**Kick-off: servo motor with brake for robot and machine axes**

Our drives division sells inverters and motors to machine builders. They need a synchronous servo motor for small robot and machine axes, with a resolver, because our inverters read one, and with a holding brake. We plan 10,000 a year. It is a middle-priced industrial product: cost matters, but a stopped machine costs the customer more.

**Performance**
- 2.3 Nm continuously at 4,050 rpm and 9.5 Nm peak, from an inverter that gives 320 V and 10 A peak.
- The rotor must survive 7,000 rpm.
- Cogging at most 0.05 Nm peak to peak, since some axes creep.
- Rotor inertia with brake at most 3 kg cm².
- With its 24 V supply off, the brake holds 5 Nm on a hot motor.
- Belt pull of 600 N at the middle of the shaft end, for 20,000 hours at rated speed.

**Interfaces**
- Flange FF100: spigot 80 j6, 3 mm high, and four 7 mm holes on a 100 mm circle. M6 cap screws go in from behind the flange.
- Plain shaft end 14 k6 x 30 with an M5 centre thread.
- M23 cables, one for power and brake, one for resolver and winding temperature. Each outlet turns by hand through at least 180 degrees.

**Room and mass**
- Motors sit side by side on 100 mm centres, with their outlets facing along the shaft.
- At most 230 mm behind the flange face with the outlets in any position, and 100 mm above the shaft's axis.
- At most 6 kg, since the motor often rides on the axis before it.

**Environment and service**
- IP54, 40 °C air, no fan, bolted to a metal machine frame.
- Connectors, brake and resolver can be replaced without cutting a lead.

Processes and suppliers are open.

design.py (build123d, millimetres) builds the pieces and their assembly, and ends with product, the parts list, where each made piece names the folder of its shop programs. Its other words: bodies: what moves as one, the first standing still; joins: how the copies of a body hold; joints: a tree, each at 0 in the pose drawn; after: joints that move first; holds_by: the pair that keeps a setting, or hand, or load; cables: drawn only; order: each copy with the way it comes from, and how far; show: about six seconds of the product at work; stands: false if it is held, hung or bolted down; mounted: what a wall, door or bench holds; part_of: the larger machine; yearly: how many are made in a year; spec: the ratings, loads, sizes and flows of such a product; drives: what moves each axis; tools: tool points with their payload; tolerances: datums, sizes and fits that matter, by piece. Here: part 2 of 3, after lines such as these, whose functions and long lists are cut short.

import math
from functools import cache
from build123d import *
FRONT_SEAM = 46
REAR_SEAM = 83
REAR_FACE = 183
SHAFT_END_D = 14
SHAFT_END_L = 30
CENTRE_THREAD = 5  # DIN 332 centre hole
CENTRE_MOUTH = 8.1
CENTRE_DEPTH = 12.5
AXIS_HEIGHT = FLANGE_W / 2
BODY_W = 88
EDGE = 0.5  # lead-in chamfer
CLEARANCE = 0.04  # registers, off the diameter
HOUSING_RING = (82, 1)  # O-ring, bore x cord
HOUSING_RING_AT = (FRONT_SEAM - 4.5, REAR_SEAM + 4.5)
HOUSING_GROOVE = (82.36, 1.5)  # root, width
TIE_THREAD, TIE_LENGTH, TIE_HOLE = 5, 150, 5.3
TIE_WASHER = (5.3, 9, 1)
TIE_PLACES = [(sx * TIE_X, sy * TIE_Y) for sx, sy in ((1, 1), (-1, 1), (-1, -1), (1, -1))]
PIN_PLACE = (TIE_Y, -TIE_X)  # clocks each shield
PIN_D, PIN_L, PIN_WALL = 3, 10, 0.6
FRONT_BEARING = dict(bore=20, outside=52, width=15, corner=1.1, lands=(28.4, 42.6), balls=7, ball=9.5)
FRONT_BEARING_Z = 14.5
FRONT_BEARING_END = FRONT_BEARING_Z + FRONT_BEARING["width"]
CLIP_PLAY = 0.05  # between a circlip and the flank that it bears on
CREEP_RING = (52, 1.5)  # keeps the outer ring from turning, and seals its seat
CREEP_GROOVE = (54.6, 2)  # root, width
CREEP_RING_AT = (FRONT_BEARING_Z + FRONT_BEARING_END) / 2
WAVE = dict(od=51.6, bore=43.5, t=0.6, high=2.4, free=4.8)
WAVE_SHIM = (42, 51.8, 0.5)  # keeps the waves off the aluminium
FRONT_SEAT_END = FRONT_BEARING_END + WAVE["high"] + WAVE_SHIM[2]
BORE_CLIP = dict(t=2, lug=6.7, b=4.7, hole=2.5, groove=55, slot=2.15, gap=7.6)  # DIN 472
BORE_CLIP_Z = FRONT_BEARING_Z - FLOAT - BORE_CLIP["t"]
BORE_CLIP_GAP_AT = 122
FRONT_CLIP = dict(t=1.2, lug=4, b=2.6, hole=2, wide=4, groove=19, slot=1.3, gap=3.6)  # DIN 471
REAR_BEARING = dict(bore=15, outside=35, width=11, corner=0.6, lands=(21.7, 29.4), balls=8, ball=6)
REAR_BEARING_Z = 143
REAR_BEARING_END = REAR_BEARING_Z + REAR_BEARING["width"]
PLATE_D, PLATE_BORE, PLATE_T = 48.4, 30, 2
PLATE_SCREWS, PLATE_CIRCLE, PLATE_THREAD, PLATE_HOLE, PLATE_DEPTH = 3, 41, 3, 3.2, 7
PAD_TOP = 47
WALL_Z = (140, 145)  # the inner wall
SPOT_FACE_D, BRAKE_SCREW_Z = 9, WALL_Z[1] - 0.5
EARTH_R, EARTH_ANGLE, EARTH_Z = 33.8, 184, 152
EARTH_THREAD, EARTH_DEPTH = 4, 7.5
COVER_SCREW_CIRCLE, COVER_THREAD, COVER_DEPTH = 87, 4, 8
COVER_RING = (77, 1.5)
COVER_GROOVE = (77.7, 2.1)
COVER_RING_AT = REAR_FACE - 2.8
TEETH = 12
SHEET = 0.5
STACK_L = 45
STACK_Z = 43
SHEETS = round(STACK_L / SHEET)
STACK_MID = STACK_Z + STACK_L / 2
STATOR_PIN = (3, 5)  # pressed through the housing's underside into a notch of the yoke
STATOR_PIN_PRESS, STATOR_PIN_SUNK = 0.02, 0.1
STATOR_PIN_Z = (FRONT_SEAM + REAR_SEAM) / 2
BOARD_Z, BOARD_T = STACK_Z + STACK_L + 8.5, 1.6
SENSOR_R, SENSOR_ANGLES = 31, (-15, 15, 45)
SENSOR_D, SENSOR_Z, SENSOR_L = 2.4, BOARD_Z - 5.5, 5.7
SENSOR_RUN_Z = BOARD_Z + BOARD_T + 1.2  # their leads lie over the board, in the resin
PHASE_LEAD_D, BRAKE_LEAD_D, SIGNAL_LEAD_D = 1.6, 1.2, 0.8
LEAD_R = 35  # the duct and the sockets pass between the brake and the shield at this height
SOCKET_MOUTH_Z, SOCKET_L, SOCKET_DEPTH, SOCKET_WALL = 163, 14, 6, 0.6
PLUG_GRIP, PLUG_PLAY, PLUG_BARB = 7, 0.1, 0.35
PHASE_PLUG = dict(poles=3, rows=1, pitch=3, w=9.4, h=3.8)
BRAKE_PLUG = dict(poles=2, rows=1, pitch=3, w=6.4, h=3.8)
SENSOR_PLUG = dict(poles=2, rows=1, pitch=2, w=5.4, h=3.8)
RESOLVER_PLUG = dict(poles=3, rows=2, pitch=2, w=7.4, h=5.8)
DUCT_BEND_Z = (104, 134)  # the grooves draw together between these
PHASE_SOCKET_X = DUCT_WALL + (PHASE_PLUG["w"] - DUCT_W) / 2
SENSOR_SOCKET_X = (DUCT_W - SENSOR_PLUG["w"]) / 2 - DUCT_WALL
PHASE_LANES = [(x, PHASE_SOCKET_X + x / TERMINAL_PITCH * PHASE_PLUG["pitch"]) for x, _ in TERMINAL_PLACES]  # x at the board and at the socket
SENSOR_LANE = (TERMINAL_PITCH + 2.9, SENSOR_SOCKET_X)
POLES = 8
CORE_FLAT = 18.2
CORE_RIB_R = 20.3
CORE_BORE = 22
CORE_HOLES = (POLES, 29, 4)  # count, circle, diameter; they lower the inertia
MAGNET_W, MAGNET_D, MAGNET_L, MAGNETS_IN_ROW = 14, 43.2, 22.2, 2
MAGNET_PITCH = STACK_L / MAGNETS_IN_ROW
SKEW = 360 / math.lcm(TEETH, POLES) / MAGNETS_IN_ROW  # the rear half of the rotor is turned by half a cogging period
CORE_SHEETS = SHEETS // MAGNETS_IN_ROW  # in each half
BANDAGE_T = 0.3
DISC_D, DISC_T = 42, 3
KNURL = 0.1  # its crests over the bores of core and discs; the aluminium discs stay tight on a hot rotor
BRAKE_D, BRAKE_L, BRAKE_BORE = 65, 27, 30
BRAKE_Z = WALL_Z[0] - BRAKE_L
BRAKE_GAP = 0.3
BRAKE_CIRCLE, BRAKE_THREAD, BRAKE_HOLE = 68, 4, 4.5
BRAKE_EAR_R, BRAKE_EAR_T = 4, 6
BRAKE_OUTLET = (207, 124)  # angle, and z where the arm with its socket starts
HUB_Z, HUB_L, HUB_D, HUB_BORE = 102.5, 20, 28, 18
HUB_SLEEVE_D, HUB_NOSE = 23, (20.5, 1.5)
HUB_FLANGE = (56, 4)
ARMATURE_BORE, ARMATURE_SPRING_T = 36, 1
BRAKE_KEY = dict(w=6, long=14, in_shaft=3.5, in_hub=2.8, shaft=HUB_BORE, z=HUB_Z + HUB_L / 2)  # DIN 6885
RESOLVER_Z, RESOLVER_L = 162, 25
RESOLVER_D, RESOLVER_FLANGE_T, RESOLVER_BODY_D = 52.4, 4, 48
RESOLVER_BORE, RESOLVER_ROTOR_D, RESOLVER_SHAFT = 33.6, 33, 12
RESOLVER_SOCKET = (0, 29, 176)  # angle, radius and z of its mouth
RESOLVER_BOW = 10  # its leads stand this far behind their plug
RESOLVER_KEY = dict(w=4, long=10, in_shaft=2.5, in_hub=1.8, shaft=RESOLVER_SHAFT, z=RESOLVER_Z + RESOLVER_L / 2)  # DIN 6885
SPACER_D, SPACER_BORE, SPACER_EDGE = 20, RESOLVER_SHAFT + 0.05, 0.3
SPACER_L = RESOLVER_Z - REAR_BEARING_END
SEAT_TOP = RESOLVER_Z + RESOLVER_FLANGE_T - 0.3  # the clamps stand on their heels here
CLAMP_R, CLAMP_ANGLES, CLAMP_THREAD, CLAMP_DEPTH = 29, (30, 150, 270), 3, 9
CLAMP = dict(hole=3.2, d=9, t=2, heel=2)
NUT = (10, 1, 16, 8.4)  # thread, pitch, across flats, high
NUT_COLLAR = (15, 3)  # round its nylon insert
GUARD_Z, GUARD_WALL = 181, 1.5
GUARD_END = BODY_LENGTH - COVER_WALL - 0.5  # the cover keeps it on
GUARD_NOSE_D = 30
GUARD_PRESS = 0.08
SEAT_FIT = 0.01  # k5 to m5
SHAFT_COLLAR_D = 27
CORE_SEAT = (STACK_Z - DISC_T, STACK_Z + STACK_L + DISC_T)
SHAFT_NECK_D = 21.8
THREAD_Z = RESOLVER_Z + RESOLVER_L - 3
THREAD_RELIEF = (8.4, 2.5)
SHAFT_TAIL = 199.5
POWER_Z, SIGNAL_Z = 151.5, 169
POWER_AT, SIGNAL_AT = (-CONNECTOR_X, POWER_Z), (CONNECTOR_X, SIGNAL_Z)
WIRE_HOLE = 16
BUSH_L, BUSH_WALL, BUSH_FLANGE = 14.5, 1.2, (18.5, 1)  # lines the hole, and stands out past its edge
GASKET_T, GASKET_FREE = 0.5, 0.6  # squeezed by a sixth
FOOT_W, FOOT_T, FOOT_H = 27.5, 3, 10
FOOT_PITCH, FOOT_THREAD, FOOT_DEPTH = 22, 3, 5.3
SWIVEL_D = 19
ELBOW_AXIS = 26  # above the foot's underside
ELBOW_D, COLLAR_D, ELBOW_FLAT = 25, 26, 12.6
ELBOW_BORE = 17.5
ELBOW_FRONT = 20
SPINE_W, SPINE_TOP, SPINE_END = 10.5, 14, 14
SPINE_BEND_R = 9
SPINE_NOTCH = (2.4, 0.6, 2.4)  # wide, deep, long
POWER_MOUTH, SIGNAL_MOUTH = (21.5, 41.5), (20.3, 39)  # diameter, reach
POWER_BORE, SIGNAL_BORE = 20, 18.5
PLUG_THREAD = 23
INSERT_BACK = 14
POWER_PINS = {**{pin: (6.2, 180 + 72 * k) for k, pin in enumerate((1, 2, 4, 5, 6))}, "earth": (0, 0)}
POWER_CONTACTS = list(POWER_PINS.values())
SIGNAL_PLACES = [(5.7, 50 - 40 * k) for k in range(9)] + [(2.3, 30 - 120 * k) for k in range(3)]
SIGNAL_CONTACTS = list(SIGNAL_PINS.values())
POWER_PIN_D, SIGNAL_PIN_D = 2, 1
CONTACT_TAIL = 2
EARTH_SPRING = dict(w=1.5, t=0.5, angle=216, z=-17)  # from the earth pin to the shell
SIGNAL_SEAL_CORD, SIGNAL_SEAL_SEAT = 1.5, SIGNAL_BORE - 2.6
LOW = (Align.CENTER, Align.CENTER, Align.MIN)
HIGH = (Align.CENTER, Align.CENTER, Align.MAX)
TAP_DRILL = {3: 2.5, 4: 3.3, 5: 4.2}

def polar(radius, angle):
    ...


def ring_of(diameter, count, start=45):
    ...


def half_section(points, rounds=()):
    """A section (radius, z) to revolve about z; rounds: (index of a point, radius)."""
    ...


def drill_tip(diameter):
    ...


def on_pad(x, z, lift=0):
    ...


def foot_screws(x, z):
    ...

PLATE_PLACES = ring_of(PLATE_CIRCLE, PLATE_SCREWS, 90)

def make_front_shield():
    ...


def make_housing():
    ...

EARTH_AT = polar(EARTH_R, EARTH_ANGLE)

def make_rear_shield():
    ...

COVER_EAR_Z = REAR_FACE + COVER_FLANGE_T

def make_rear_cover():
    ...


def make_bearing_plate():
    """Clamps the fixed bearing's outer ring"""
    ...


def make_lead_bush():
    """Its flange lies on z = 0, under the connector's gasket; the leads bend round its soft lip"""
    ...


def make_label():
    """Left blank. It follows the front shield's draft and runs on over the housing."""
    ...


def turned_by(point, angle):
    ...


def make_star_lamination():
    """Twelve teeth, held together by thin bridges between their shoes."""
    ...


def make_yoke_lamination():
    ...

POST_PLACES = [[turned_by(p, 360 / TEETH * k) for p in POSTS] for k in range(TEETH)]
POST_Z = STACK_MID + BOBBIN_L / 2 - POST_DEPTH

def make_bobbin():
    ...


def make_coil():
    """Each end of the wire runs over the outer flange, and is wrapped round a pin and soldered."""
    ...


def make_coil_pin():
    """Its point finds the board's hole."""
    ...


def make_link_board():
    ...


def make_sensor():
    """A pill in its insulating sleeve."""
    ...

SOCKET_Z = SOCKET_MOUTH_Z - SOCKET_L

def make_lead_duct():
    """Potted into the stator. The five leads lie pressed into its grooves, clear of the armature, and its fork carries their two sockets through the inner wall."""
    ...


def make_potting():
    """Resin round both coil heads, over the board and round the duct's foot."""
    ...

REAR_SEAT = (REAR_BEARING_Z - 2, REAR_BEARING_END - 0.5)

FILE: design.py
SHAFT_STEPS = [  # diameter, up to z, chamfer at its free edge
    (SHAFT_END_D + SEAT_FIT, 0, 0.5),
    (FRONT_BEARING["bore"] + SEAT_FIT, FRONT_BEARING_END, 0.8),
    (SHAFT_COLLAR_D, CORE_SEAT[0], 0.3),
    (CORE_BORE + KNURL, CORE_SEAT[1], 0),
    (SHAFT_NECK_D, HUB_Z, 0.3),
    (HUB_BORE + SEAT_FIT, HUB_Z + HUB_L, 0),
    (HUB_BORE - 0.1, REAR_SEAT[0], 0.3),
    (REAR_BEARING["bore"] + SEAT_FIT, REAR_SEAT[1], 0.4),
    (RESOLVER_SHAFT - 0.02, THREAD_Z, 0.5),
    (NUT[0], SHAFT_TAIL, 0.7),
]
RELIEF_W, RELIEF_DEPTH = 2, 0.2  # wheel run-out at each ground shoulder
SHAFT_GROOVES = [  # diameter, from z, width
    (SHAFT_END_D - 2 * RELIEF_DEPTH, -RELIEF_W, RELIEF_W),
    (FRONT_CLIP["groove"], FRONT_BEARING_Z - FRONT_CLIP["t"] - CLIP_PLAY, FRONT_CLIP["slot"]),
    (FRONT_BEARING["bore"] - 2 * RELIEF_DEPTH, FRONT_BEARING_END - RELIEF_W, RELIEF_W),
    (CORE_BORE - 4 * RELIEF_DEPTH, CORE_SEAT[0], 1.3),
    (HUB_BORE - 2 * RELIEF_DEPTH, HUB_Z, RELIEF_W),
    (HUB_BORE - 2 * RELIEF_DEPTH, HUB_Z + HUB_L - RELIEF_W / 2, RELIEF_W),
    (REAR_BEARING["bore"] - 2 * RELIEF_DEPTH, REAR_SEAT[0], RELIEF_W),
    (RESOLVER_SHAFT - 2 * RELIEF_DEPTH, REAR_SEAT[1], RELIEF_W),
    (THREAD_RELIEF[0], THREAD_Z, THREAD_RELIEF[1]),
]
TAIL_CENTRE_D = 4  # centre hole for the tailstock and the grinder


def shaft_outline(steps=SHAFT_STEPS):
    """(radius, z) from the shaft end to the tail; each step is chamfered on the side away from the collar, or if it is low, ramped."""
    points, start, ramp = [], -SHAFT_END_L, 0
    for index, (diameter, end, edge) in enumerate(steps):
        r = diameter / 2
        points += [(r - edge, start), (r, start + edge)] if index <= 2 else [(r, start + ramp)]
        points += [(r, end - edge), (r - edge, end)] if index >= 2 and edge else [(r, end)]
        start, ramp = end, 0 if edge else RELIEF_W / 2
    return points


@cache
def make_shaft():
    core, tip, cone = TAP_DRILL[CENTRE_THREAD] / 2, -SHAFT_END_L, math.tan(math.radians(60))
    bottom = tip + CENTRE_DEPTH + 4.5
    centre = [
        (0, bottom + drill_tip(2 * core)), (core, bottom), (core, tip + CENTRE_DEPTH), (CENTRE_THREAD / 2, tip + CENTRE_DEPTH),
        (CENTRE_THREAD / 2, tip + (CENTRE_MOUTH - CENTRE_THREAD) / 2 * cone), (CENTRE_MOUTH / 2, tip),
    ]
    with BuildPart() as shaft:
        revolve(half_section(centre + shaft_outline() + [(TAIL_CENTRE_D / 2, SHAFT_TAIL), (0, SHAFT_TAIL - TAIL_CENTRE_D / 2 * cone)]), Axis.Z)
        for diameter, start, width in SHAFT_GROOVES:
            with Locations((0, 0, start)):
                add(make_ring(diameter, SHAFT_COLLAR_D + 1, width), mode=Mode.SUBTRACT)
        for key in (BRAKE_KEY, RESOLVER_KEY):
            with BuildSketch(Plane.XZ.offset(key["in_shaft"] - key["shaft"] / 2)):
                with Locations((0, key["z"])):
                    SlotOverall(key["long"], key["w"], rotation=90)
            extrude(amount=-key["w"], mode=Mode.SUBTRACT)
    return shaft.part


def make_resolver_spacer():
    """Between the fixed bearing's inner ring and the resolver's rotor"""
    with BuildPart() as spacer:
        Cylinder(SPACER_D / 2, SPACER_L, align=LOW)
        Hole(SPACER_BORE / 2)
        chamfer(spacer.edges().filter_by(GeomType.CIRCLE), SPACER_EDGE)
    return spacer.part


CORE_CORNERS = [turned_by(p, 360 / POLES * k) for k in range(POLES) for half in [MAGNET_W / 2 + 0.05] for reach in [math.sqrt(CORE_RIB_R**2 - half**2)]
                for p in ((reach, -half), (CORE_FLAT, -half), (CORE_FLAT, half), (reach, half))]


def make_rotor_lamination():
    """Eight flats, with a low rib between them that places the magnets"""
    with BuildPart() as sheet:
        with BuildSketch():
            Polygon(*CORE_CORNERS, align=None)
            Circle(CORE_BORE / 2, mode=Mode.SUBTRACT)
            with PolarLocations(CORE_HOLES[1] / 2, CORE_HOLES[0]):
                Circle(CORE_HOLES[2] / 2, mode=Mode.SUBTRACT)
        extrude(amount=SHEET)
    return sheet.part


def make_magnet():
    with BuildPart() as magnet:
        with BuildSketch():
            Circle(MAGNET_D / 2)
            with Locations((CORE_FLAT, 0)):
                Rectangle(MAGNET_D, MAGNET_W, align=(Align.MIN, Align.CENTER), mode=Mode.INTERSECT)
        extrude(amount=MAGNET_L)
        chamfer(magnet.edges().filter_by(Axis.Z).group_by(Axis.X)[0], 0.25)
    return magnet.part


def make_ring(bore, outside, thickness):
    """A plain ring on z = 0: washers and the bandage."""
    with BuildPart() as ring:
        with BuildSketch():
            Circle(outside / 2)
            Circle(bore / 2, mode=Mode.SUBTRACT)
        extrude(amount=thickness)
    return ring.part


DISC_EDGE = 0.3


def make_balancing_disc():
    with BuildPart() as disc:
        Cylinder(DISC_D / 2, DISC_T, align=LOW)
        Hole(CORE_BORE / 2)
        chamfer(disc.edges().filter_by(GeomType.CIRCLE), DISC_EDGE)
    return disc.part


GUARD_OUTSIDE = RESOLVER_BODY_D - GUARD_PRESS + 2 * GUARD_WALL


def make_resolver_guard():
    """A cone that keeps the leads off the nut. It stops on the resolver's end"""
    r, nose, end = (RESOLVER_BODY_D - GUARD_PRESS) / 2, GUARD_NOSE_D / 2, RESOLVER_Z + RESOLVER_L
    with BuildPart() as guard:
        revolve(half_section([
            (r + GUARD_WALL + 0.1, GUARD_Z), (r + GUARD_WALL - 0.05, end + 0.3), (nose, GUARD_END), (nose - 1.6, GUARD_END), (nose - 1.55, GUARD_END - 1),
            (r - 1.2, end), (r - 0.03, end), (r + 0.03, GUARD_Z + 0.8), (r + 0.4, GUARD_Z),
        ], rounds=[(1, 2)]), Axis.Z)
    return guard.part


# ---------------------------------------------------------------- Bought units

SEAL_T, SEAL_SUNK, SHIELD_T = 1.2, 0.3, 0.3


def ball_circle(b):
    return (b["bore"] + b["outside"]) / 2


def make_bearing_ring(b, outer):
    land, seat, width = b["lands"][outer] / 2, b["outside" if outer else "bore"] / 2, b["width"]
    with BuildPart() as ring:
        revolve(half_section([(land, 0), (seat, 0), (seat, width), (land, width)], rounds=[(1, b["corner"]), (2, b["corner"])]), Axis.Z)
        with Locations((0, 0, width / 2)):
            Torus(ball_circle(b) / 2, b["ball"] / 2 + 0.02, mode=Mode.SUBTRACT)
    return ring.part


def make_bearing_balls(b):
    """The balls in their cage."""
    r, band = ball_circle(b) / 2, b["ball"] / 5
    with BuildPart() as balls:
        with Locations((0, 0, b["width"] / 2)):
            Cylinder(r + band, band)
            Cylinder(r - band, band, mode=Mode.SUBTRACT)
            with PolarLocations(r, b["balls"]):
                Sphere(b["ball"] / 2)
    return balls.part


def make_front_bearing_seal():
    lip, rim = FRONT_BEARING["lands"][0] / 2 + 0.05, FRONT_BEARING["lands"][1] / 2
    with BuildPart() as seal:
        revolve(half_section([(lip, 0.4), (lip + 0.8, 0), (rim - 1.2, 0), (rim - 0.8, 0.3), (rim, 0.3), (rim, SEAL_T), (lip, SEAL_T)]), Axis.Z)
    return seal.part


def make_rear_bearing_shield():
    return make_ring(REAR_BEARING["lands"][0] + 0.4, REAR_BEARING["lands"][1], SHIELD_T)


def socket_room(plug, play=0):
    """The keyed room in a socket whose mouth is at z = 0, or with play, the nose that fits it."""
    w, h = plug["w"] - 2 * SOCKET_WALL - play, plug["h"] - 2 * SOCKET_WALL - play
    with BuildPart() as room:
        with BuildSketch() as outline:
            Rectangle(w, h)
            chamfer(outline.vertices().group_by(Axis.Y)[-1].sort_by(Axis.X)[-1], 1)
        extrude(amount=play - SOCKET_DEPTH)
    return room.part


BARB_W, BARB_Z = 2, (-4.6, -3)


def make_socket(plug, length=SOCKET_L):
    """A crimp housing, with a window for the plug's barb in the wall toward the axis."""
    with BuildPart() as socket:
        Box(plug["w"], plug["h"], length, align=HIGH)
        add(socket_room(plug), mode=Mode.SUBTRACT)
        with Locations((0, 0, BARB_Z[1] + PLUG_PLAY)):
            Box(BARB_W + 0.4, plug["h"], BARB_Z[1] - BARB_Z[0] + 0.4, align=(Align.CENTER, Align.MAX, Align.MAX), mode=Mode.SUBTRACT)
    return socket.part


def make_plug(plug):
    """A grip behind z = 0, and a keyed nose with a barb."""
    under = SOCKET_WALL + (PLUG_PLAY - plug["h"]) / 2
    with BuildPart() as body:
        add(socket_room(plug, PLUG_PLAY))
        chamfer(body.faces().sort_by(Axis.Z)[0].edges(), 0.3)
        Box(plug["w"], plug["h"], PLUG_GRIP, align=LOW)
        with BuildSketch(Plane.YZ):
            Polygon((under, BARB_Z[0]), (under, BARB_Z[1]), (under - PLUG_BARB, BARB_Z[1] - PLUG_BARB), align=None)
        extrude(amount=BARB_W / 2, both=True)
    return body.part


def socket_place(angle, radius, z):
    return Location((*polar(radius, angle), z), (0, 0, angle - 90))


BRAKE_SOCKET = (BRAKE_OUTLET[0], LEAD_R, SOCKET_MOUTH_Z)


def hub_keyway(key, start, length):
    with BuildPart() as keyway:
        with Locations((0, 0, start)):
            Box(key["w"], key["shaft"] / 2 + key["in_hub"], length, align=(Align.CENTER, Align.MIN, Align.MIN))
    return keyway.part


def make_bore_circlip():
    c = BORE_CLIP
    outer = c["groove"] / 2
    reach, across = outer - c["lug"] + c["hole"], c["gap"] / 2 + c["hole"]
    turn = math.asin(across / reach)
    with BuildPart() as ring:
        with BuildSketch() as flat:
            Circle(outer + c["b"])
            with Locations((0, -0.2 * c["b"])):
                Circle(outer - 0.8 * c["b"], mode=Mode.SUBTRACT)
            with Locations(Location((0, 0, 0), (0, 0, math.degrees(turn)))):
                with Locations((-c["gap"] / 4, -outer)):
                    Rectangle(2 * c["hole"] + c["gap"] / 2, 2 * c["lug"])
            mirror(about=Plane.YZ)
            Circle(outer, mode=Mode.INTERSECT)
            Rectangle(c["gap"], 2 * outer, align=(Align.CENTER, Align.MAX), mode=Mode.SUBTRACT)
            fillet(flat.vertices(), 0.2 * c["b"])
            with Locations(*[(side * across, -reach * math.cos(turn)) for side in (-1, 1)]):
                Circle(c["hole"] / 2, mode=Mode.SUBTRACT)
        extrude(amount=c["t"])
    return ring.part


def make_shaft_circlip(c):
    inner, across = c["groove"] / 2, c["gap"] / 2 + c["wide"] / 2
    with BuildPart() as ring:
        with BuildSketch() as flat:
            with Locations((0, 0.2 * c["b"])):
                Circle(inner + 0.8 * c["b"])
            with Locations((-across, -0.6 * inner), (across, -0.6 * inner)):
                Rectangle(c["wide"], inner + c["lug"], align=(Align.CENTER, Align.MAX))
            Circle(inner + c["lug"], mode=Mode.INTERSECT)
            Circle(inner, mode=Mode.SUBTRACT)
            Rectangle(c["gap"], inner + 2 * c["lug"], align=(Align.CENTER, Align.MAX), mode=Mode.SUBTRACT)
            fillet(flat.vertices(), 0.15 * c["b"])
            down = math.sqrt((inner + c["lug"] - c["hole"]) ** 2 - across**2)
            with Locations((-across, -down), (across, -down)):
                Circle(c["hole"] / 2, mode=Mode.SUBTRACT)
        extrude(amount=c["t"])
    return ring.part


def make_wave_washer():
    """At its working height; free, it stands WAVE["free"] high."""
    wave = (WAVE["high"] - WAVE["t"]) / 2
    rims = [Edge.make_spline([(*polar(d / 2, a), wave + wave * math.cos(math.radians(3 * a))) for a in range(0, 360, 10)], periodic=True) for d in (WAVE["bore"], WAVE["od"])]
    with BuildPart() as washer:
        extrude(Face.make_surface_from_curves(*rims), amount=WAVE["t"], dir=(0, 0, 1))
    return washer.part


def make_brake_body():
    """Magnet body with its two pole faces, a pilot for the bearing bore, four tapped ears and an arm with its socket."""
    r, bore, pilot, back = BRAKE_D / 2, BRAKE_BORE / 2, (REAR_BEARING["outside"] - CLEARANCE) / 2, WALL_Z[0]
    angle, outlet = BRAKE_OUTLET
    with BuildPart() as body:
        revolve(half_section([
            (bore, BRAKE_Z + 1), (ARMATURE_BORE / 2, BRAKE_Z + 1), (ARMATURE_BORE / 2, BRAKE_Z), (r - 9, BRAKE_Z), (r - 9, BRAKE_Z + 1.5), (r - 4, BRAKE_Z + 1.5), (r - 4, BRAKE_Z), (r, BRAKE_Z),
            (r, back - 10), (r - 0.6, back - 10), (r - 0.6, back - BRAKE_EAR_T - 1), (r, back - BRAKE_EAR_T - 1), (r, back),
            (pilot, back), (pilot, REAR_BEARING_Z - 0.3), (pilot - 0.3, REAR_BEARING_Z), (bore, REAR_BEARING_Z),
        ]), Axis.Z)
        with BuildSketch(Plane.XY.offset(back)):
            with PolarLocations(BRAKE_CIRCLE / 2 - 2, 4, 45):
                SlotCenterToCenter(4, 2 * BRAKE_EAR_R)
        extrude(amount=-BRAKE_EAR_T)
        with Locations(*[(x, y, back) for x, y in ring_of(BRAKE_CIRCLE, 4)]):
            Cylinder(BRAKE_THREAD / 2, BRAKE_EAR_T, align=HIGH, mode=Mode.SUBTRACT)
        with Locations(socket_place(*BRAKE_SOCKET)):
            add(make_socket(BRAKE_PLUG, SOCKET_MOUTH_Z - outlet))
        with Locations(socket_place(angle, r, outlet)):
            Box(BRAKE_PLUG["w"] - 1, 3, back - outlet, align=LOW)
    return body.part


def make_brake_armature():
    """Keyed hub, flat spring and armature, riveted into one. The hub runs on through the magnet body to the bearing."""
    bore, flange, end, nose = HUB_BORE / 2, HUB_Z + HUB_FLANGE[1], REAR_BEARING_Z, HUB_NOSE[0] / 2
    with BuildPart() as rotor:
        revolve(half_section([
            (bore + EDGE, HUB_Z), (HUB_FLANGE[0] / 2, HUB_Z), (HUB_FLANGE[0] / 2, flange), (HUB_D / 2, flange), (HUB_D / 2, HUB_Z + HUB_L),
            (HUB_SLEEVE_D / 2, HUB_Z + HUB_L + 2.5), (HUB_SLEEVE_D / 2, end - HUB_NOSE[1]), (nose, end - HUB_NOSE[1]), (nose, end), (bore, end), (bore, HUB_Z + EDGE),
        ]), Axis.Z)
        with Locations((0, 0, flange + ARMATURE_SPRING_T)):
            add(make_ring(ARMATURE_BORE, BRAKE_D, BRAKE_Z - BRAKE_GAP - flange - ARMATURE_SPRING_T))
        with Locations((0, 0, flange + ARMATURE_SPRING_T / 4)):
            add(make_ring(ARMATURE_BORE + 2, HUB_FLANGE[0] - 2, ARMATURE_SPRING_T / 2))
        rivets = (ARMATURE_BORE + HUB_FLANGE[0]) / 4
        with Locations((0, 0, flange)):
            with PolarLocations(rivets, 3):
                Cylinder(3, ARMATURE_SPRING_T / 2, align=LOW)
            with PolarLocations(rivets, 3, 60):
                Cylinder(4, HUB_FLANGE[1], align=HIGH, mode=Mode.SUBTRACT)
        with Locations((0, 0, flange + ARMATURE_SPRING_T)), PolarLocations(rivets, 3, 60):
            Cylinder(3, ARMATURE_SPRING_T + 1.5, align=HIGH)
        add(hub_keyway(BRAKE_KEY, HUB_Z, HUB_L), mode=Mode.SUBTRACT)
    return rotor.part


def make_key(k):
    with BuildPart() as key:
        with BuildSketch():
            SlotOverall(k["long"], k["w"])
        extrude(amount=k["w"])
        chamfer(key.edges().filter_by(Plane.XY), k["w"] / 20)
    return key.part


def make_resolver_stator():
    flange, r, body, bore, end = RESOLVER_Z + RESOLVER_FLANGE_T, (RESOLVER_D - CLEARANCE) / 2, RESOLVER_BODY_D / 2, RESOLVER_BORE / 2, RESOLVER_Z + RESOLVER_L
    with BuildPart() as stator:
        revolve(half_section([(bore, RESOLVER_Z), (r - 0.4, RESOLVER_Z), (r, RESOLVER_Z + 0.4), (r, flange), (body, flange), (body, end - 0.3), (body - 0.3, end), (bore, end)]), Axis.Z)
        angle, radius, mouth = RESOLVER_SOCKET
        with Locations(socket_place(*RESOLVER_SOCKET)):
            add(make_socket(RESOLVER_PLUG, mouth - flange - 1))
        with Locations(socket_place(angle, body + 1, flange + 1)):
            Box(RESOLVER_PLUG["w"] - 1, 3, mouth - flange - 1 - SOCKET_DEPTH, align=LOW)
    return stator.part


def make_resolver_rotor():
    """Transformer and wound stack on one sleeve."""
    bore, r, z = RESOLVER_SHAFT / 2, RESOLVER_ROTOR_D / 2, RESOLVER_Z
    with BuildPart() as rotor:
        revolve(half_section([
            (bore + 0.4, z), (9, z), (9, z + 1), (r, z + 1), (r, z + 9), (r - 3, z + 9), (r - 3, z + 14), (r, z + 14), (r, z + 20), (r - 3, z + 20), (r - 3, z + 24),
            (9, z + 24), (9, z + RESOLVER_L), (bore, z + RESOLVER_L), (bore, z + 0.4),
        ]), Axis.Z)
        add(hub_keyway(RESOLVER_KEY, z, RESOLVER_L), mode=Mode.SUBTRACT)
    return rotor.part


def make_foot_gasket():
    with BuildPart() as gasket:
        with BuildSketch():
            RectangleRounded(FOOT_W, FOOT_W, 2.5)
            Circle(WIRE_HOLE / 2 + 0.5, mode=Mode.SUBTRACT)
            with GridLocations(FOOT_PITCH, FOOT_PITCH, 2, 2):
                Circle(1.6, mode=Mode.SUBTRACT)
        extrude(amount=GASKET_FREE)
    return gasket.part


def make_connector_foot():
    """Square flange on z = 0 with the swivel's socket; its corners are cut back for the screw heads."""
    with BuildPart() as foot:
        with BuildSketch():
            RectangleRounded(FOOT_W, FOOT_W, 2.5)
        extrude(amount=FOOT_H)
        revolve(half_section([(0, 0), (FOOT_W, 0), (FOOT_W, FOOT_T), (16, FOOT_T), (ELBOW_D / 2 + 0.3, FOOT_H), (0, FOOT_H)]), Axis.Z, mode=Mode.INTERSECT)
        with BuildSketch(Plane.XY.offset(FOOT_T)):
            with GridLocations(FOOT_PITCH + 4, FOOT_PITCH + 4, 2, 2):
                RectangleRounded(10, 10, 3)
        extrude(amount=FOOT_H, mode=Mode.SUBTRACT)
        revolve(half_section([(0, 0), (WIRE_HOLE / 2, 0), (WIRE_HOLE / 2, FOOT_T), (SWIVEL_D / 2, FOOT_T), (SWIVEL_D / 2, FOOT_H - EDGE), (SWIVEL_D / 2 + EDGE, FOOT_H), (0, FOOT_H)]), Axis.Z, mode=Mode.SUBTRACT)
        with GridLocations(FOOT_PITCH, FOOT_PITCH, 2, 2):
            Cylinder(1.6, FOOT_T, align=LOW, mode=Mode.SUBTRACT)
    return foot.part


def make_elbow():
    """About the crossing of its two axes; it stands along y and opens toward -z."""
    r, down = ELBOW_D / 2, Plane.XZ
    neck = ELBOW_AXIS - FOOT_H
    with BuildPart() as elbow:
        revolve(half_section([(0, -ELBOW_FRONT), (COLLAR_D / 2, -ELBOW_FRONT), (COLLAR_D / 2, 5 - ELBOW_FRONT), (r, 6 - ELBOW_FRONT), (r, r), (0, r)], rounds=[(1, 0.5), (4, r - 3)]), Axis.Z)
        with Locations((0, ELBOW_FLAT, -ELBOW_FRONT)):
            Box(ELBOW_D, 2, 7, align=(Align.CENTER, Align.MIN, Align.MIN), mode=Mode.SUBTRACT)
        with BuildSketch(down):
            Circle(r - 0.3)
        extrude(amount=neck)
        with BuildSketch(down.offset(neck)):
            Circle((SWIVEL_D - CLEARANCE) / 2)
        extrude(amount=FOOT_H - FOOT_T)
        chamfer(elbow.faces().sort_by(Axis.Y)[0].edges(), EDGE)
        add(elbow_spine())
        with Locations((0, SPINE_TOP, 8.5 - ELBOW_FRONT)):
            Box(*SPINE_NOTCH, align=(Align.CENTER, Align.MAX, Align.CENTER), mode=Mode.SUBTRACT)
        with BuildSketch(Plane.XY.offset(-ELBOW_FRONT)):
            Circle(ELBOW_BORE / 2)
        extrude(amount=ELBOW_FRONT, mode=Mode.SUBTRACT)
        Sphere(ELBOW_BORE / 2 + 1, mode=Mode.SUBTRACT)
        with BuildSketch(down):
            Circle(WIRE_HOLE / 2)
        extrude(amount=ELBOW_AXIS, mode=Mode.SUBTRACT)
    return elbow.part


def elbow_spine():
    """The flat-topped ridge that runs over the bend and down the back."""
    with BuildPart() as spine:
        with BuildSketch(Plane.XY.offset(6 - ELBOW_FRONT)) as ridge:
            flank = [(7, -10), (9, 0), (9, 6), (SPINE_W / 2, SPINE_TOP)]
            Polygon(*flank, *[(-x, y) for x, y in reversed(flank)], align=None)
            fillet(ridge.vertices().group_by(Axis.Y)[-1], 1.5)
        extrude(amount=ELBOW_FRONT + SPINE_END)
        with BuildSketch(Plane.XZ):
            SlotCenterPoint((0, -ELBOW_FRONT / 2), (0, SPINE_END - ELBOW_D / 2 + 2), ELBOW_D - 4)
        extrude(amount=ELBOW_AXIS, both=True, mode=Mode.INTERSECT)
        with BuildSketch(Plane.YZ):
            with Locations((SPINE_TOP + 0.1, SPINE_END + 0.1)):
                RectangleRounded(2 * ELBOW_AXIS, 2 * ELBOW_AXIS, SPINE_BEND_R, align=(Align.MAX, Align.MAX))
        extrude(amount=ELBOW_D, both=True, mode=Mode.INTERSECT)
    return spine.part


def make_barrel(mouth, bore):
    """The plated front of a receptacle; the plug's nut runs on its M23 x 1 thread."""
    r, reach, thread = mouth[0] / 2, mouth[1], PLUG_THREAD / 2
    with BuildPart() as barrel:
        revolve(half_section([
            (bore / 2, -reach), (r - 0.2, -reach), (r, 0.2 - reach), (r, 5 - reach), (thread, 6 - reach), (thread, -ELBOW_FRONT - 4), (thread - 0.7, -ELBOW_FRONT - 3.5),
            (thread - 0.7, -ELBOW_FRONT - 2), (thread + 0.6, -ELBOW_FRONT - 2), (thread + 0.6, -ELBOW_FRONT), (ELBOW_BORE / 2, -ELBOW_FRONT), (ELBOW_BORE / 2, -ELBOW_FRONT - 1), (bore / 2, -ELBOW_FRONT - 1),
        ]), Axis.Z)
    return barrel.part


def make_earth_spring():
    """It lies in the power insert, and joins the earth pin to the metal shell and so to the cable's screen"""
    with BuildPart() as spring:
        with BuildSketch(Plane.XY.offset(EARTH_SPRING["z"])):
            Circle(POWER_PIN_D / 2 + EARTH_SPRING["t"])
            with Locations(Location((0, 0, 0), (0, 0, EARTH_SPRING["angle"]))):
                Rectangle(ELBOW_BORE, EARTH_SPRING["w"], align=(Align.MIN, Align.CENTER))
            Circle(ELBOW_BORE / 2 + 0.03, mode=Mode.INTERSECT)
            Circle(POWER_PIN_D / 2, mode=Mode.SUBTRACT)
        extrude(amount=EARTH_SPRING["t"])
    return spring.part


def make_power_insert():
    """A shroud with three coding ribs round six pins."""
    front, r, floor = 0.2 - POWER_MOUTH[1], POWER_BORE / 2, -ELBOW_FRONT - 6
    with BuildPart() as insert:
        revolve(half_section([(0, floor), (r - 1.2, floor), (r - 1.2, front), (r, front), (r, -ELBOW_FRONT - 1), (ELBOW_BORE / 2, -ELBOW_FRONT - 1), (ELBOW_BORE / 2, -INSERT_BACK), (0, -INSERT_BACK)]), Axis.Z)
        with BuildSketch(Plane.XY.offset(front)):
            for angle, width in ((218, 5), (155, 1.5), (25, 1.5)):
                with Locations(polar(r - 1.2, angle)):
                    Rectangle(1.4, width, rotation=angle)
        extrude(amount=floor - front)
        with Locations(*[polar(*p) for p in POWER_CONTACTS]):
            Cylinder(POWER_PIN_D / 2, -floor, align=HIGH, mode=Mode.SUBTRACT)
        add(make_earth_spring(), mode=Mode.SUBTRACT)
    return insert.part


SIGNAL_FACE = 9 - SIGNAL_MOUTH[1]


def make_signal_insert():
    """A lobed tower with twelve places, and a seat for the seal round its root."""
    with BuildPart() as insert:
        revolve(half_section([(0, -ELBOW_FRONT - 2), (ELBOW_BORE / 2, -ELBOW_FRONT - 2), (ELBOW_BORE / 2, -INSERT_BACK), (0, -INSERT_BACK)]), Axis.Z)
        with BuildSketch(Plane.XY.offset(SIGNAL_FACE)):
            Circle(SIGNAL_PLACES[0][0] + 0.4)
            with Locations(*[polar(*p) for p in SIGNAL_PLACES[:9]]):
                Circle(1.7)
        extrude(amount=-ELBOW_FRONT - 2 - SIGNAL_FACE)
        with Locations((0, 0, -ELBOW_FRONT - 2)):
            Cylinder(SIGNAL_SEAL_SEAT / 2, SIGNAL_SEAL_CORD, align=HIGH)
        with Locations(*[polar(*p) for p in SIGNAL_PLACES]):
            Cylinder(SIGNAL_PIN_D / 2, -SIGNAL_FACE, align=HIGH, mode=Mode.SUBTRACT)
    return insert.part


def make_contact(diameter, tip):
    with BuildPart() as pin:
        with Locations((0, 0, tip)):
            Cylinder(diameter / 2, CONTACT_TAIL - INSERT_BACK - tip, align=LOW)
        fillet(pin.edges().sort_by(Axis.Z)[0], 0.4 * diameter)
    return pin.part


# ---------------------------------------------------------------- Standard parts

CAP_HEADS = {3: (5.5, 2.5), 4: (7, 3), 5: (8.5, 4)}  # ISO 4762: head, key
EARTH_TAG = dict(hole=4.3, ring=8, t=0.8, barrel=3.2, reach=12)  # DIN 46234
LOCK_WASHER = (4.1, 7.6, 0.9)  # DIN 127

def make_cap_screw(thread, length):
    head, key = CAP_HEADS[thread]
    with BuildPart() as screw:
        Cylinder(head / 2, thread, align=LOW)
        chamfer(screw.edges().sort_by(Axis.Z)[-1], 0.1 * thread)
        Cylinder(thread / 2, length, align=HIGH)
        chamfer(screw.edges().sort_by(Axis.Z)[0], 0.12 * thread)
        with BuildSketch(Plane.XY.offset(thread)):
            RegularPolygon(key / 2, 6, major_radius=False)
        extrude(amount=-0.55 * thread, mode=Mode.SUBTRACT)
    return screw.part


def make_pan_screw():
    with BuildPart() as screw:
        Cylinder(2.8, 2.4, align=LOW)
        fillet(screw.edges().sort_by(Axis.Z)[-1], 1.3)
        Cylinder(FOOT_THREAD / 2, 8, align=HIGH)
        chamfer(screw.edges().sort_by(Axis.Z)[0], 0.36)
        with BuildSketch(Plane.XY.offset(2.4)):
            Rectangle(3, 0.7)
            Rectangle(0.7, 3)
        extrude(amount=-1.4, mode=Mode.SUBTRACT)
    return screw.part


def make_nut():
    thread, _, flats, high = NUT
    with BuildPart() as nut:
        with BuildSketch():
            RegularPolygon(flats / 2, 6, major_radius=False)
        extrude(amount=high)
        revolve(half_section([(thread / 2, 0), (flats / 2, 0), (flats / 2 + 1.5, 1.2), (flats / 2 + 1.5, high - 1.2), (flats / 2, high), (thread / 2, high)]), Axis.Z, mode=Mode.INTERSECT)
        collar, top = NUT_COLLAR[0] / 2, high + NUT_COLLAR[1]
        revolve(half_section([(thread / 2, high), (collar, high), (collar, top), (thread / 2, top)], rounds=[(2, 1.1)]), Axis.Z)
    return nut.part


def make_servo_clamp():
    """Its toe lies on z = 0; its heel, toward +x, stands lower."""
    with BuildPart() as clamp:
        with BuildSketch():
            Circle(CLAMP["d"] / 2)
            with Locations((CLAMP["heel"], 0)):
                Rectangle(CLAMP["d"], CLAMP["d"], align=(Align.MIN, Align.CENTER), mode=Mode.INTERSECT)
        extrude(amount=SEAT_TOP - RESOLVER_Z - RESOLVER_FLANGE_T)
        add(make_ring(CLAMP["hole"], CLAMP["d"], CLAMP["t"]))
    return clamp.part


def make_o_ring(cord, bore):
    """It lies on the root of its groove."""
    with BuildPart() as ring:
        Torus(bore / 2 + cord / 2, cord / 2)
    return ring.part


def make_spring_pin():
    with BuildPart() as pin:
        Cylinder(PIN_D / 2, PIN_L)
        chamfer(pin.edges().filter_by(GeomType.CIRCLE), 0.6, 0.3)
        Hole(PIN_D / 2 - PIN_WALL)
        Box(0.36, PIN_D, PIN_L, align=(Align.CENTER, Align.MAX, Align.CENTER), mode=Mode.SUBTRACT)
    return pin.part


def make_dowel_pin():
    with BuildPart() as pin:
        Cylinder(STATOR_PIN[0] / 2, STATOR_PIN[1], align=LOW)
        chamfer(pin.edges().filter_by(GeomType.CIRCLE), 0.3)
    return pin.part


def make_earth_tag():
    t = EARTH_TAG
    with BuildPart() as tag:
        with BuildSketch():
            Circle(t["ring"] / 2)
            Rectangle(t["reach"] - 4.5, 2.6, align=(Align.MIN, Align.CENTER))
            Circle(t["hole"] / 2, mode=Mode.SUBTRACT)
        extrude(amount=t["t"])
        with BuildSketch(Plane.YZ.offset(t["reach"])):
            with Locations((0, t["barrel"] / 2)):
                Circle(t["barrel"] / 2)
                Circle(t["barrel"] / 2 - t["t"], mode=Mode.SUBTRACT)
        extrude(amount=-5)
    return tag.part


# ---------------------------------------------------------------- Assembly

MOTOR = Location(Plane((0, 0, AXIS_HEIGHT), x_dir=(-1, 0, 0), z_dir=(0, 1, 0)))
EARTH_TAG_TURN = EARTH_ANGLE - 103


def at(z, x=0, y=0, turn=0):
    return MOTOR * Location((x, y, z), (0, 0, turn))


def at_elbow(place, x=0, y=0):
    return at(place[1], place[0] + x, PAD_TOP + GASKET_T + ELBOW_AXIS + y)


def at_key(key):
    return at(key["z"], 0, key["shaft"] / 2 - key["in_shaft"]) * Location(Plane((0, 0, 0), x_dir=(0, 0, 1), z_dir=(0, 1, 0)))


if __name__ == "__main__":
    star, yoke, core = make_star_lamination(), make_yoke_lamination(), make_rotor_lamination()
    bobbin, coil, magnet, disc, sensor = make_bobbin(), make_coil(), make_magnet(), make_balancing_disc(), make_sensor()
    seal, pin, housing_ring = make_front_bearing_seal(), make_spring_pin(), make_o_ring(HOUSING_RING[1], HOUSING_GROOVE[0])
    tie_screw, tie_washer = make_cap_screw(TIE_THREAD, TIE_LENGTH), make_ring(*TIE_WASHER)
    m4_screw, clamp_screw, clamp, foot_screw = make_cap_screw(4, 10), make_cap_screw(CLAMP_THREAD, 10), make_servo_clamp(), make_pan_screw()
    gasket, foot, elbow, bush = make_foot_gasket(), make_connector_foot(), make_elbow(), make_lead_bush()
    coil_pin, shield, plate_screw = make_coil_pin(), make_rear_bearing_shield(), make_cap_screw(PLATE_THREAD, 8)
    power_pin, signal_pin = make_contact(POWER_PIN_D, 3 - POWER_MOUTH[1]), make_contact(SIGNAL_PIN_D, SIGNAL_FACE - 6)
    clamp_z = RESOLVER_Z + RESOLVER_FLANGE_T
    assembly = Compound(children=[
        at(0) * make_front_shield(),  # Front shield-1
        at(0) * make_housing(),  # Housing-1
        at(0) * make_rear_shield(),  # Rear shield-1
        at(0) * make_rear_cover(),  # Rear cover-1
        at(0) * make_label(),  # Rating label-1
        *[at(z) * housing_ring for z in HOUSING_RING_AT],  # Housing ring
        at(COVER_RING_AT) * make_o_ring(COVER_RING[1], COVER_GROOVE[0]),  # Cover ring-1
        *[at(z, *PIN_PLACE) * pin for z in (FRONT_SEAM, REAR_SEAM)],  # Clocking pin
        *[at(REAR_FACE, x, y) * tie_washer for x, y in TIE_PLACES],  # Tie washer
        *[at(REAR_FACE + TIE_WASHER[2], x, y) * tie_screw for x, y in TIE_PLACES],  # Tie screw
        *[at(COVER_EAR_Z, x, y) * m4_screw for x, y in ring_of(COVER_SCREW_CIRCLE, 4)],  # Cover screw
        *[at(STACK_Z + k * SHEET) * star for k in range(SHEETS)],  # Star lamination
        *[at(STACK_Z + k * SHEET) * yoke for k in range(SHEETS)],  # Yoke lamination
        *[at(STACK_MID, turn=360 / TEETH * k) * bobbin for k in range(TEETH)],  # Bobbin
        *[at(STACK_MID, turn=360 / TEETH * k) * coil for k in range(TEETH)],  # Coil
        *[at(POST_Z, x, y) * coil_pin for pair in POST_PLACES for x, y in pair],  # Coil pin
        at(STATOR_PIN_Z, 0, STATOR_PIN_SUNK - BODY_W / 2) * Rot(-90, 0, 0) * make_dowel_pin(),  # Stator pin-1
        at(BOARD_Z) * make_link_board(),  # Link board-1
        at(SENSOR_Z, *polar(SENSOR_R, SENSOR_ANGLES[1])) * sensor,  # Winding sensor-1
        *[at(SENSOR_Z, *polar(SENSOR_R, a)) * sensor for a in SENSOR_ANGLES[::2]],  # Thermistor
        at(0) * make_potting(),  # Potting-1
        at(0) * make_lead_duct(),  # Lead duct-1
        at(SOCKET_MOUTH_Z, PHASE_SOCKET_X, LEAD_R) * make_socket(PHASE_PLUG),  # Phase socket-1
        at(SOCKET_MOUTH_Z, SENSOR_SOCKET_X, LEAD_R) * make_socket(SENSOR_PLUG),  # Sensor socket-1
        at(SOCKET_MOUTH_Z, PHASE_SOCKET_X, LEAD_R) * make_plug(PHASE_PLUG),  # Phase plug-1
        at(SOCKET_MOUTH_Z, SENSOR_SOCKET_X, LEAD_R) * make_plug(SENSOR_PLUG),  # Sensor plug-1
        MOTOR * socket_place(*BRAKE_SOCKET) * make_plug(BRAKE_PLUG),  # Brake plug-1
        MOTOR * socket_place(*RESOLVER_SOCKET) * make_plug(RESOLVER_PLUG),  # Resolver plug-1
        at(0) * make_shaft(),  # Shaft-1
        *[at(STACK_Z + k * SHEET, turn=SKEW * (k // CORE_SHEETS)) * core for k in range(SHEETS)],  # Rotor lamination
        *[at(z) * disc for z in (STACK_Z - DISC_T, STACK_Z + STACK_L)],  # Balancing disc
        *[at(STACK_Z + MAGNET_PITCH * (row + 0.5) - MAGNET_L / 2, turn=360 / POLES * k + SKEW * row) * magnet for row in range(MAGNETS_IN_ROW) for k in range(POLES)],  # Magnet
        at(STACK_Z) * make_ring(MAGNET_D, MAGNET_D + 2 * BANDAGE_T, STACK_L),  # Bandage-1
        at(FRONT_BEARING_Z) * make_bearing_ring(FRONT_BEARING, True),  # Front bearing outer ring-1
        at(FRONT_BEARING_Z) * make_bearing_ring(FRONT_BEARING, False),  # Front bearing inner ring-1
        at(FRONT_BEARING_Z) * make_bearing_balls(FRONT_BEARING),  # Front bearing balls-1
        at(FRONT_BEARING_Z + SEAL_SUNK) * seal,  # Front bearing seal-1
        at(FRONT_BEARING_END - SEAL_SUNK) * Rot(180, 0, 0) * seal,  # Front bearing seal-2
        at(CREEP_RING_AT) * make_o_ring(CREEP_RING[1], CREEP_GROOVE[0] - 2 * CREEP_RING[1]),  # Creep ring-1
        at(FRONT_BEARING_END) * make_wave_washer(),  # Wave washer-1
        at(FRONT_SEAT_END - WAVE_SHIM[2]) * make_ring(*WAVE_SHIM),  # Seat shim-1
        at(BORE_CLIP_Z, turn=BORE_CLIP_GAP_AT + 90) * make_bore_circlip(),  # Bore circlip-1
        at(FRONT_BEARING_Z - FRONT_CLIP["t"]) * make_shaft_circlip(FRONT_CLIP),  # Front circlip-1
        at(REAR_BEARING_Z) * make_bearing_ring(REAR_BEARING, True),  # Rear bearing outer ring-1
        at(REAR_BEARING_Z) * make_bearing_ring(REAR_BEARING, False),  # Rear bearing inner ring-1
        at(REAR_BEARING_Z) * make_bearing_balls(REAR_BEARING),  # Rear bearing balls-1
        *[at(z) * shield for z in (REAR_BEARING_Z + SEAL_SUNK, REAR_BEARING_END - SEAL_SUNK - SHIELD_T)],  # Rear bearing shield
        at(REAR_BEARING_END) * make_bearing_plate(),  # Bearing plate-1
        *[at(REAR_BEARING_END + PLATE_T, x, y) * plate_screw for x, y in PLATE_PLACES],  # Plate screw
        at(0) * make_brake_body(),  # Brake body-1
        at(0) * make_brake_armature(),  # Brake armature-1
        at_key(BRAKE_KEY) * make_key(BRAKE_KEY),  # Brake key-1
        *[at(BRAKE_SCREW_Z, x, y) * m4_screw for x, y in ring_of(BRAKE_CIRCLE, 4)],  # Brake screw
        at(REAR_BEARING_END) * make_resolver_spacer(),  # Resolver spacer-1
        at_key(RESOLVER_KEY) * make_key(RESOLVER_KEY),  # Resolver key-1
        at(0) * make_resolver_stator(),  # Resolver stator-1
        at(0) * make_resolver_rotor(),  # Resolver rotor-1
        at(RESOLVER_Z + RESOLVER_L) * make_nut(),  # Resolver nut-1
        *[at(clamp_z, *polar(CLAMP_R, a), a) * clamp for a in CLAMP_ANGLES],  # Resolver clamp
        *[at(clamp_z + CLAMP["t"], *polar(CLAMP_R, a)) * clamp_screw for a in CLAMP_ANGLES],  # Clamp screw
        at(0) * make_resolver_guard(),  # Resolver guard-1
        at(EARTH_Z, *EARTH_AT, EARTH_TAG_TURN) * make_earth_tag(),  # Earth terminal-1
        at(EARTH_Z + EARTH_TAG["t"], *EARTH_AT) * make_ring(*LOCK_WASHER),  # Earth washer-1
        at(EARTH_Z + EARTH_TAG["t"] + LOCK_WASHER[2], *EARTH_AT) * make_cap_screw(EARTH_THREAD, 8),  # Earth screw-1
        *[MOTOR * on_pad(*p) * Rot(180, 0, 0) * bush for p in (POWER_AT, SIGNAL_AT)],  # Lead bush
        *[MOTOR * on_pad(*p) * gasket for p in (POWER_AT, SIGNAL_AT)],  # Foot gasket
        MOTOR * on_pad(*POWER_AT, GASKET_T) * foot,  # Power foot-1
        MOTOR * on_pad(*SIGNAL_AT, GASKET_T) * foot,  # Signal foot-1
        *[MOTOR * on_pad(*p, GASKET_T + FOOT_T) * foot_screw for p in foot_screws(*POWER_AT) + foot_screws(*SIGNAL_AT)],  # Foot screw
        at_elbow(POWER_AT) * elbow,  # Power elbow-1
        at_elbow(POWER_AT) * make_barrel(POWER_MOUTH, POWER_BORE),  # Power barrel-1
        at_elbow(POWER_AT) * make_power_insert(),  # Power insert-1
        at_elbow(POWER_AT) * make_earth_spring(),  # Earth spring-1
        *[at_elbow(POWER_AT, *polar(*p)) * power_pin for p in POWER_CONTACTS],  # Power contact
        at_elbow(SIGNAL_AT) * elbow,  # Signal elbow-1
        at_elbow(SIGNAL_AT) * make_barrel(SIGNAL_MOUTH, SIGNAL_BORE),  # Signal barrel-1
        at_elbow(SIGNAL_AT) * make_signal_insert(),  # Signal insert-1
        at_elbow(SIGNAL_AT) * Pos(0, 0, -ELBOW_FRONT - 2 - SIGNAL_SEAL_CORD / 2) * make_o_ring(SIGNAL_SEAL_CORD, SIGNAL_SEAL_SEAT),  # Signal seal-1
        *[at_elbow(SIGNAL_AT, *polar(*p)) * signal_pin for p in SIGNAL_CONTACTS],  # Signal contact
    ])


def world(x, y, z):
    return [round(-x, 2), round(z, 2), round(y + AXIS_HEIGHT, 2)]


def way(x, y, z):
    return [round(-x, 3), round(z, 3), round(y, 3)]


def copies(name, count):
    return [f"{name}-{k + 1}" for k in range(count)]


def put(names, source=None, travel=30, **more):
    return {"put": [names] if isinstance(names, str) else names, **({"from": source, "travel": travel} if source else {}), **more}


def stack(sheets):
    return [put(sheets[0]), *[put(sheet, REAR, 2) for sheet in sheets[1:]]]


def bonded(sheets):
    return [[a, b, "glue"] for a, b in zip(sheets, sheets[1:])]


def lead(d, colour, *points):
    """Each point: its place in the motor, the lead's direction there, and its body if that isn't the frame."""
    return {"d": d, "finish": f"{colour} plastic", "through": [[*(body or ["frame"]), world(*p), way(*v)] for p, v, *body in points]}


FRONT, REAR, UP, DOWN = [0, -1, 0], [0, 1, 0], [0, 0, 1], [0, 0, -1]
BACK, AHEAD, RISE = (0, 0, 1), (0, 0, -1), (0, 1, 0)
ELBOW_Y = PAD_TOP + GASKET_T + ELBOW_AXIS
ELBOW_BODY = {POWER_AT: "power connector", SIGNAL_AT: "signal connector"}
LANES = 0.8  # the leads rise in the pattern of their contacts, drawn in by this much


def lane(place, contact):
    x, z = polar(contact[0] * LANES, contact[1])
    return place[0] + x, place[1] + z


def to_contact(place, contact, bend):
    """Up through the bush and the swivel, where the leads twist, and forward into a contact's crimp."""
    (x, z), (dx, dy), body = lane(place, contact), polar(*contact), ELBOW_BODY[place]
    px, py = place[0] + dx, ELBOW_Y + dy
    return [
        ((x, PAD_TOP - 2, z), RISE), (((x + px) / 2, py - bend, z), RISE, body), ((px, py, z - bend), AHEAD, body),
        ((px, py, place[1] - INSERT_BACK + CONTACT_TAIL), AHEAD, body),
    ]


def under_bush(place, contact, y, bend):
    """Forward at height y, and up into the bush."""
    x, z = lane(place, contact)
    return [((x, y, z + bend), AHEAD), ((x, y + bend, z), RISE)]


def along_duct(foot, neck):
    start, end = DUCT_BEND_Z
    return [((foot, LEAD_R, start), BACK), (((foot + neck) / 2, LEAD_R, (start + end) / 2), (1.5 * (neck - foot) / (end - start), 0, 1)), ((neck, LEAD_R, end), BACK)]


def round_axis(radius, angle, z, sense=1, rise=0):
    return (*polar(radius, angle), z), (*polar(sense, angle + 90), rise)


def phase_lead(colour, phase):
    """From the link board along the duct to the phase socket."""
    foot, neck = PHASE_LANES[phase]
    return lead(PHASE_LEAD_D, colour, ((foot, LEAD_R, BOARD_Z + BOARD_T), BACK), *along_duct(foot, neck), ((neck, LEAD_R, SOCKET_Z), BACK))


def phase_tail(colour, phase, contact, y, turn):
    """From the phase plug round a loop, which is the slack for plugging and for the swivel, to the power connector."""
    start, x, z = PHASE_LANES[phase][1], lane(POWER_AT, contact)[0], SOCKET_MOUTH_Z + PLUG_GRIP + turn
    across = (x - start, y - LEAD_R, 0)
    loop = [((start, LEAD_R, z), BACK), (((start + x) / 2, (LEAD_R + y) / 2, z + math.hypot(*across) / 2), across), ((x, y, z), AHEAD)]
    return lead(PHASE_LEAD_D, colour, ((start, LEAD_R, z - turn), BACK), *loop, *under_bush(POWER_AT, contact, y, 5.2), *to_contact(POWER_AT, contact, 5.5))


def brake_tail(colour, side, contact, y, z):
    """From the brake plug round the resolver, behind its clamps, to the power connector."""
    angle, x = BRAKE_OUTLET[0], lane(POWER_AT, contact)[0]
    start = (*turned_by((LEAD_R, side * BRAKE_PLUG["pitch"] / 2), angle), SOCKET_MOUTH_Z + PLUG_GRIP)
    radius, down = math.hypot(x, y), math.degrees(math.atan2(y, x))
    over = [round_axis(LEAD_R - 1, angle - 14, z, -1), round_axis(radius, down + 12, z, -1), ((x, y, z - 7), AHEAD)]
    return lead(BRAKE_LEAD_D, colour, (start, BACK), *over, *under_bush(POWER_AT, contact, y, 4.5), *to_contact(POWER_AT, contact, 5))


def sensor_end(index, side):
    return *polar(SENSOR_R + side * 0.5, SENSOR_ANGLES[index]), SENSOR_Z + SENSOR_L


def sensor_link(index):
    """From one sensor to the next, over the board."""
    (start, end), side = SENSOR_ANGLES[index:index + 2], 1 if index else -1
    run = [round_axis(SENSOR_R + side * 0.5, start + 5, SENSOR_RUN_Z), round_axis(SENSOR_R - 0.5, end - 5, SENSOR_RUN_Z)]
    return lead(SIGNAL_LEAD_D, "white", (sensor_end(index, side), BACK), *run, (sensor_end(index + 1, -1), AHEAD))


def sensor_lead(colour, index, side, *arc):
    """From an end of the chain over the board, through arc's radii and angles, and along the duct to the sensor socket."""
    foot, neck = [x + side * SIGNAL_LEAD_D / 2 for x in SENSOR_LANE]
    run = [round_axis(radius, angle, SENSOR_RUN_Z) for radius, angle in ((SENSOR_R + 0.5, SENSOR_ANGLES[index] + 5), *arc)]
    rise = [((foot, LEAD_R - 2.6, SENSOR_RUN_Z), (0, 1, 0)), ((foot, LEAD_R, SENSOR_RUN_Z + 2.6), BACK)]
    end = (SENSOR_SOCKET_X + side * SENSOR_PLUG["pitch"] / 2, LEAD_R, SOCKET_Z)
    return lead(SIGNAL_LEAD_D, colour, (sensor_end(index, 1), BACK), *run, *rise, *along_duct(foot, neck), ((neck, LEAD_R, SOCKET_Z - 8), BACK), (end, BACK))


def sensor_tail(colour, side, contact, y):
    """From the sensor plug round a loop to the signal connector."""
    start, x, z = SENSOR_SOCKET_X + side * SENSOR_PLUG["pitch"] / 2, lane(SIGNAL_AT, contact)[0], SOCKET_MOUTH_Z + PLUG_GRIP
    across, turn = (x - start, y - LEAD_R, 0), z + 6 - side
    loop = [((start, LEAD_R, turn), BACK), (((start + x) / 2, (LEAD_R + y) / 2, turn + math.hypot(*across) / 2), across), ((x, y, turn), AHEAD)]
    return lead(SIGNAL_LEAD_D, colour, ((start, LEAD_R, z), BACK), *loop, *under_bush(SIGNAL_AT, contact, y, 3), *to_contact(SIGNAL_AT, contact, 4))


def resolver_tail(colour, index, contact):
    """From the resolver plug round the guard to the signal connector, in a bow that lets the stator turn to its null."""
    (angle, radius, mouth), pitch = RESOLVER_SOCKET, RESOLVER_PLUG["pitch"]
    row, pole = divmod(index, RESOLVER_PLUG["poles"])
    r, z, (x, rise) = radius + (row - 0.5) * pitch, mouth + PLUG_GRIP, lane(SIGNAL_AT, contact)
    start = (*turned_by((r, (1 - pole) * pitch), angle), z)
    over = [round_axis(r + 1, angle + 14 + 2 * pole, z + RESOLVER_BOW + 1.5 * pole), round_axis(r + 2, angle + 36 + 2 * pole, z - 3 + pole, rise=-2)]
    return lead(SIGNAL_LEAD_D, colour, (start, BACK), *over, ((x, PAD_TOP - BUSH_L, rise), RISE), *to_contact(SIGNAL_AT, contact, 4))


def earth_lead():
    (x, y), (ux, uy) = EARTH_AT, polar(1, EARTH_TAG_TURN)
    start = (x + ux * EARTH_TAG["reach"], y + uy * EARTH_TAG["reach"], EARTH_Z + EARTH_TAG["barrel"] / 2)
    run = [round_axis(35, 149, EARTH_Z + 0.5, -1, -0.2), ((POWER_AT[0] - 4, 26.5, POWER_Z - 1), (1, 1, 0)), ((POWER_AT[0], PAD_TOP - BUSH_L + 2, POWER_Z), RISE)]
    return lead(1.5, "green", (start, (ux, uy, 0)), *run, *to_contact(POWER_AT, POWER_PINS["earth"], 5.5))


def bought(name, material, finish, grams, **more):
    return {"bought": name, "material": material, "finish": finish, "grams": grams, **more}


BEARING_6304 = "deep groove ball bearing 6304-2RS C3, 20 x 52 x 15, FKM seals, polyurea grease for 150 C"
BEARING_6202 = "deep groove ball bearing 6202-2Z C3, 15 x 35 x 11, polyurea grease for 150 C"
BRAKE = "permanent magnet holding brake 8 N m, 24 V 0.65 A, 65 x 40.5, bore 18, hub and pilot ground as a pair, with socket"
RESOLVER = "frameless resolver size 21, one pole pair, 7 V 4 kHz, ratio 0.3, with socket, and a keyway at its null"
POWER_SOCKET = "M23 angled power connector with a stiff, sealed swivel, 5 + PE, PE bonded to the shell, 630 V 20 A"
SIGNAL_SOCKET = "M23 angled signal connector with a stiff, sealed swivel, 12 places, 160 V 7 A"
STARS, YOKES, CORES = (copies(f"{name} lamination", SHEETS) for name in ("Star", "Yoke", "Rotor"))
BOBBINS, COILS, MAGNETS = copies("Bobbin", TEETH), copies("Coil", TEETH), copies("Magnet", POLES * MAGNETS_IN_ROW)
HALF_CORES, COIL_PINS = [CORES[:CORE_SHEETS], CORES[CORE_SHEETS:]], copies("Coil pin", 2 * TEETH)
SENSORS = ["Winding sensor-1", *copies("Thermistor", 2)]
FRONT_BEARING_PARTS = ["Front bearing outer ring-1", "Front bearing inner ring-1", "Front bearing balls-1", *copies("Front bearing seal", 2)]
REAR_BEARING_PARTS = ["Rear bearing outer ring-1", "Rear bearing inner ring-1", "Rear bearing balls-1", *copies("Rear bearing shield", 2)]
POWER_PARTS = ["Power elbow-1", "Power barrel-1", "Power insert-1", "Earth spring-1", *copies("Power contact", len(POWER_CONTACTS))]
SIGNAL_PARTS = ["Signal elbow-1", "Signal barrel-1", "Signal insert-1", "Signal seal-1", *copies("Signal contact", len(SIGNAL_CONTACTS))]
MIDDLE = SHEETS // 2

product = {
    "name": "Synchronous servo motor with resolver and holding brake",
    "yearly": 10000,
    "pieces": {
        "Front shield": {"folder": "front_shield", "material": "aluminium A356", "finish": "bright aluminium"},
        "Housing": {"folder": "housing", "material": "aluminium 6063-T6", "finish": "black paint"},
        "Rear shield": {"folder": "rear_shield", "material": "aluminium A356", "finish": "black paint"},
        "Rear cover": {"folder": "rear_cover", "material": "aluminium A380", "finish": "black paint"},
        "Star lamination": {"folder": "star_lamination", "material": "electrical steel M400-50A", "finish": "grey steel"},
        "Yoke lamination": {"folder": "yoke_lamination", "material": "electrical steel M400-50A", "finish": "grey steel"},
        "Rotor lamination": {"folder": "rotor_lamination", "material": "electrical steel M400-50A", "finish": "grey steel"},
        "Bobbin": {"folder": "bobbin", "material": "PPS-GF40", "finish": "#d9cfae plastic"},
        "Link board": {"folder": "link_board", "material": "FR4", "finish": "green plastic"},
        "Shaft": {"folder": "shaft", "material": "steel C45", "finish": "bright steel"},
        "Balancing disc": {"folder": "balancing_disc", "material": "aluminium 6061-T6", "finish": "bright aluminium"},
        "Resolver guard": {"folder": "resolver_guard", "material": "PA6-GF30", "finish": "grey plastic"},
        "Lead duct": {"folder": "lead_duct", "material": "PPS-GF40", "finish": "#d9cfae plastic"},
        "Lead bush": {"folder": "lead_bush", "material": "silicone", "finish": "#b5482e rubber"},
        "Bearing plate": {"folder": "bearing_plate", "material": "structural steel S355", "finish": "zinc steel"},
        "Resolver spacer": {"folder": "resolver_spacer", "material": "free-cutting steel 11SMnPb30", "finish": "bright steel"},
        # Wire, resin and tape are bought; the maker winds, pours and cures them in place
        "Coil": bought("enamelled copper wire 0.5 mm, class H, wound to a coil of 88 turns", "copper", "copper", 19.7),
        "Coil pin": bought("bobbin pin 1 x 7 with a knurled foot, tinned bronze", "phosphor bronze", "tin", 0.05),
        "Stator pin": {"bought": "ISO2338 3x5"},
        "Phase socket": bought("keyed crimp socket, 3 poles, pitch 3, 600 V 12 A, 125 C", "PA6-GF30 V0", "black plastic", 1),
        "Phase plug": bought("keyed crimp plug, 3 poles, pitch 3, 600 V 12 A, 125 C", "PA6 V0", "white plastic", 0.9),
        "Sensor socket": bought("keyed crimp socket, 2 poles, pitch 2, 125 V 2 A, 125 C", "PA6-GF30 V0", "black plastic", 0.5),
        "Sensor plug": bought("keyed crimp plug, 2 poles, pitch 2, 125 V 2 A, 125 C", "PA6 V0", "white plastic", 0.4),
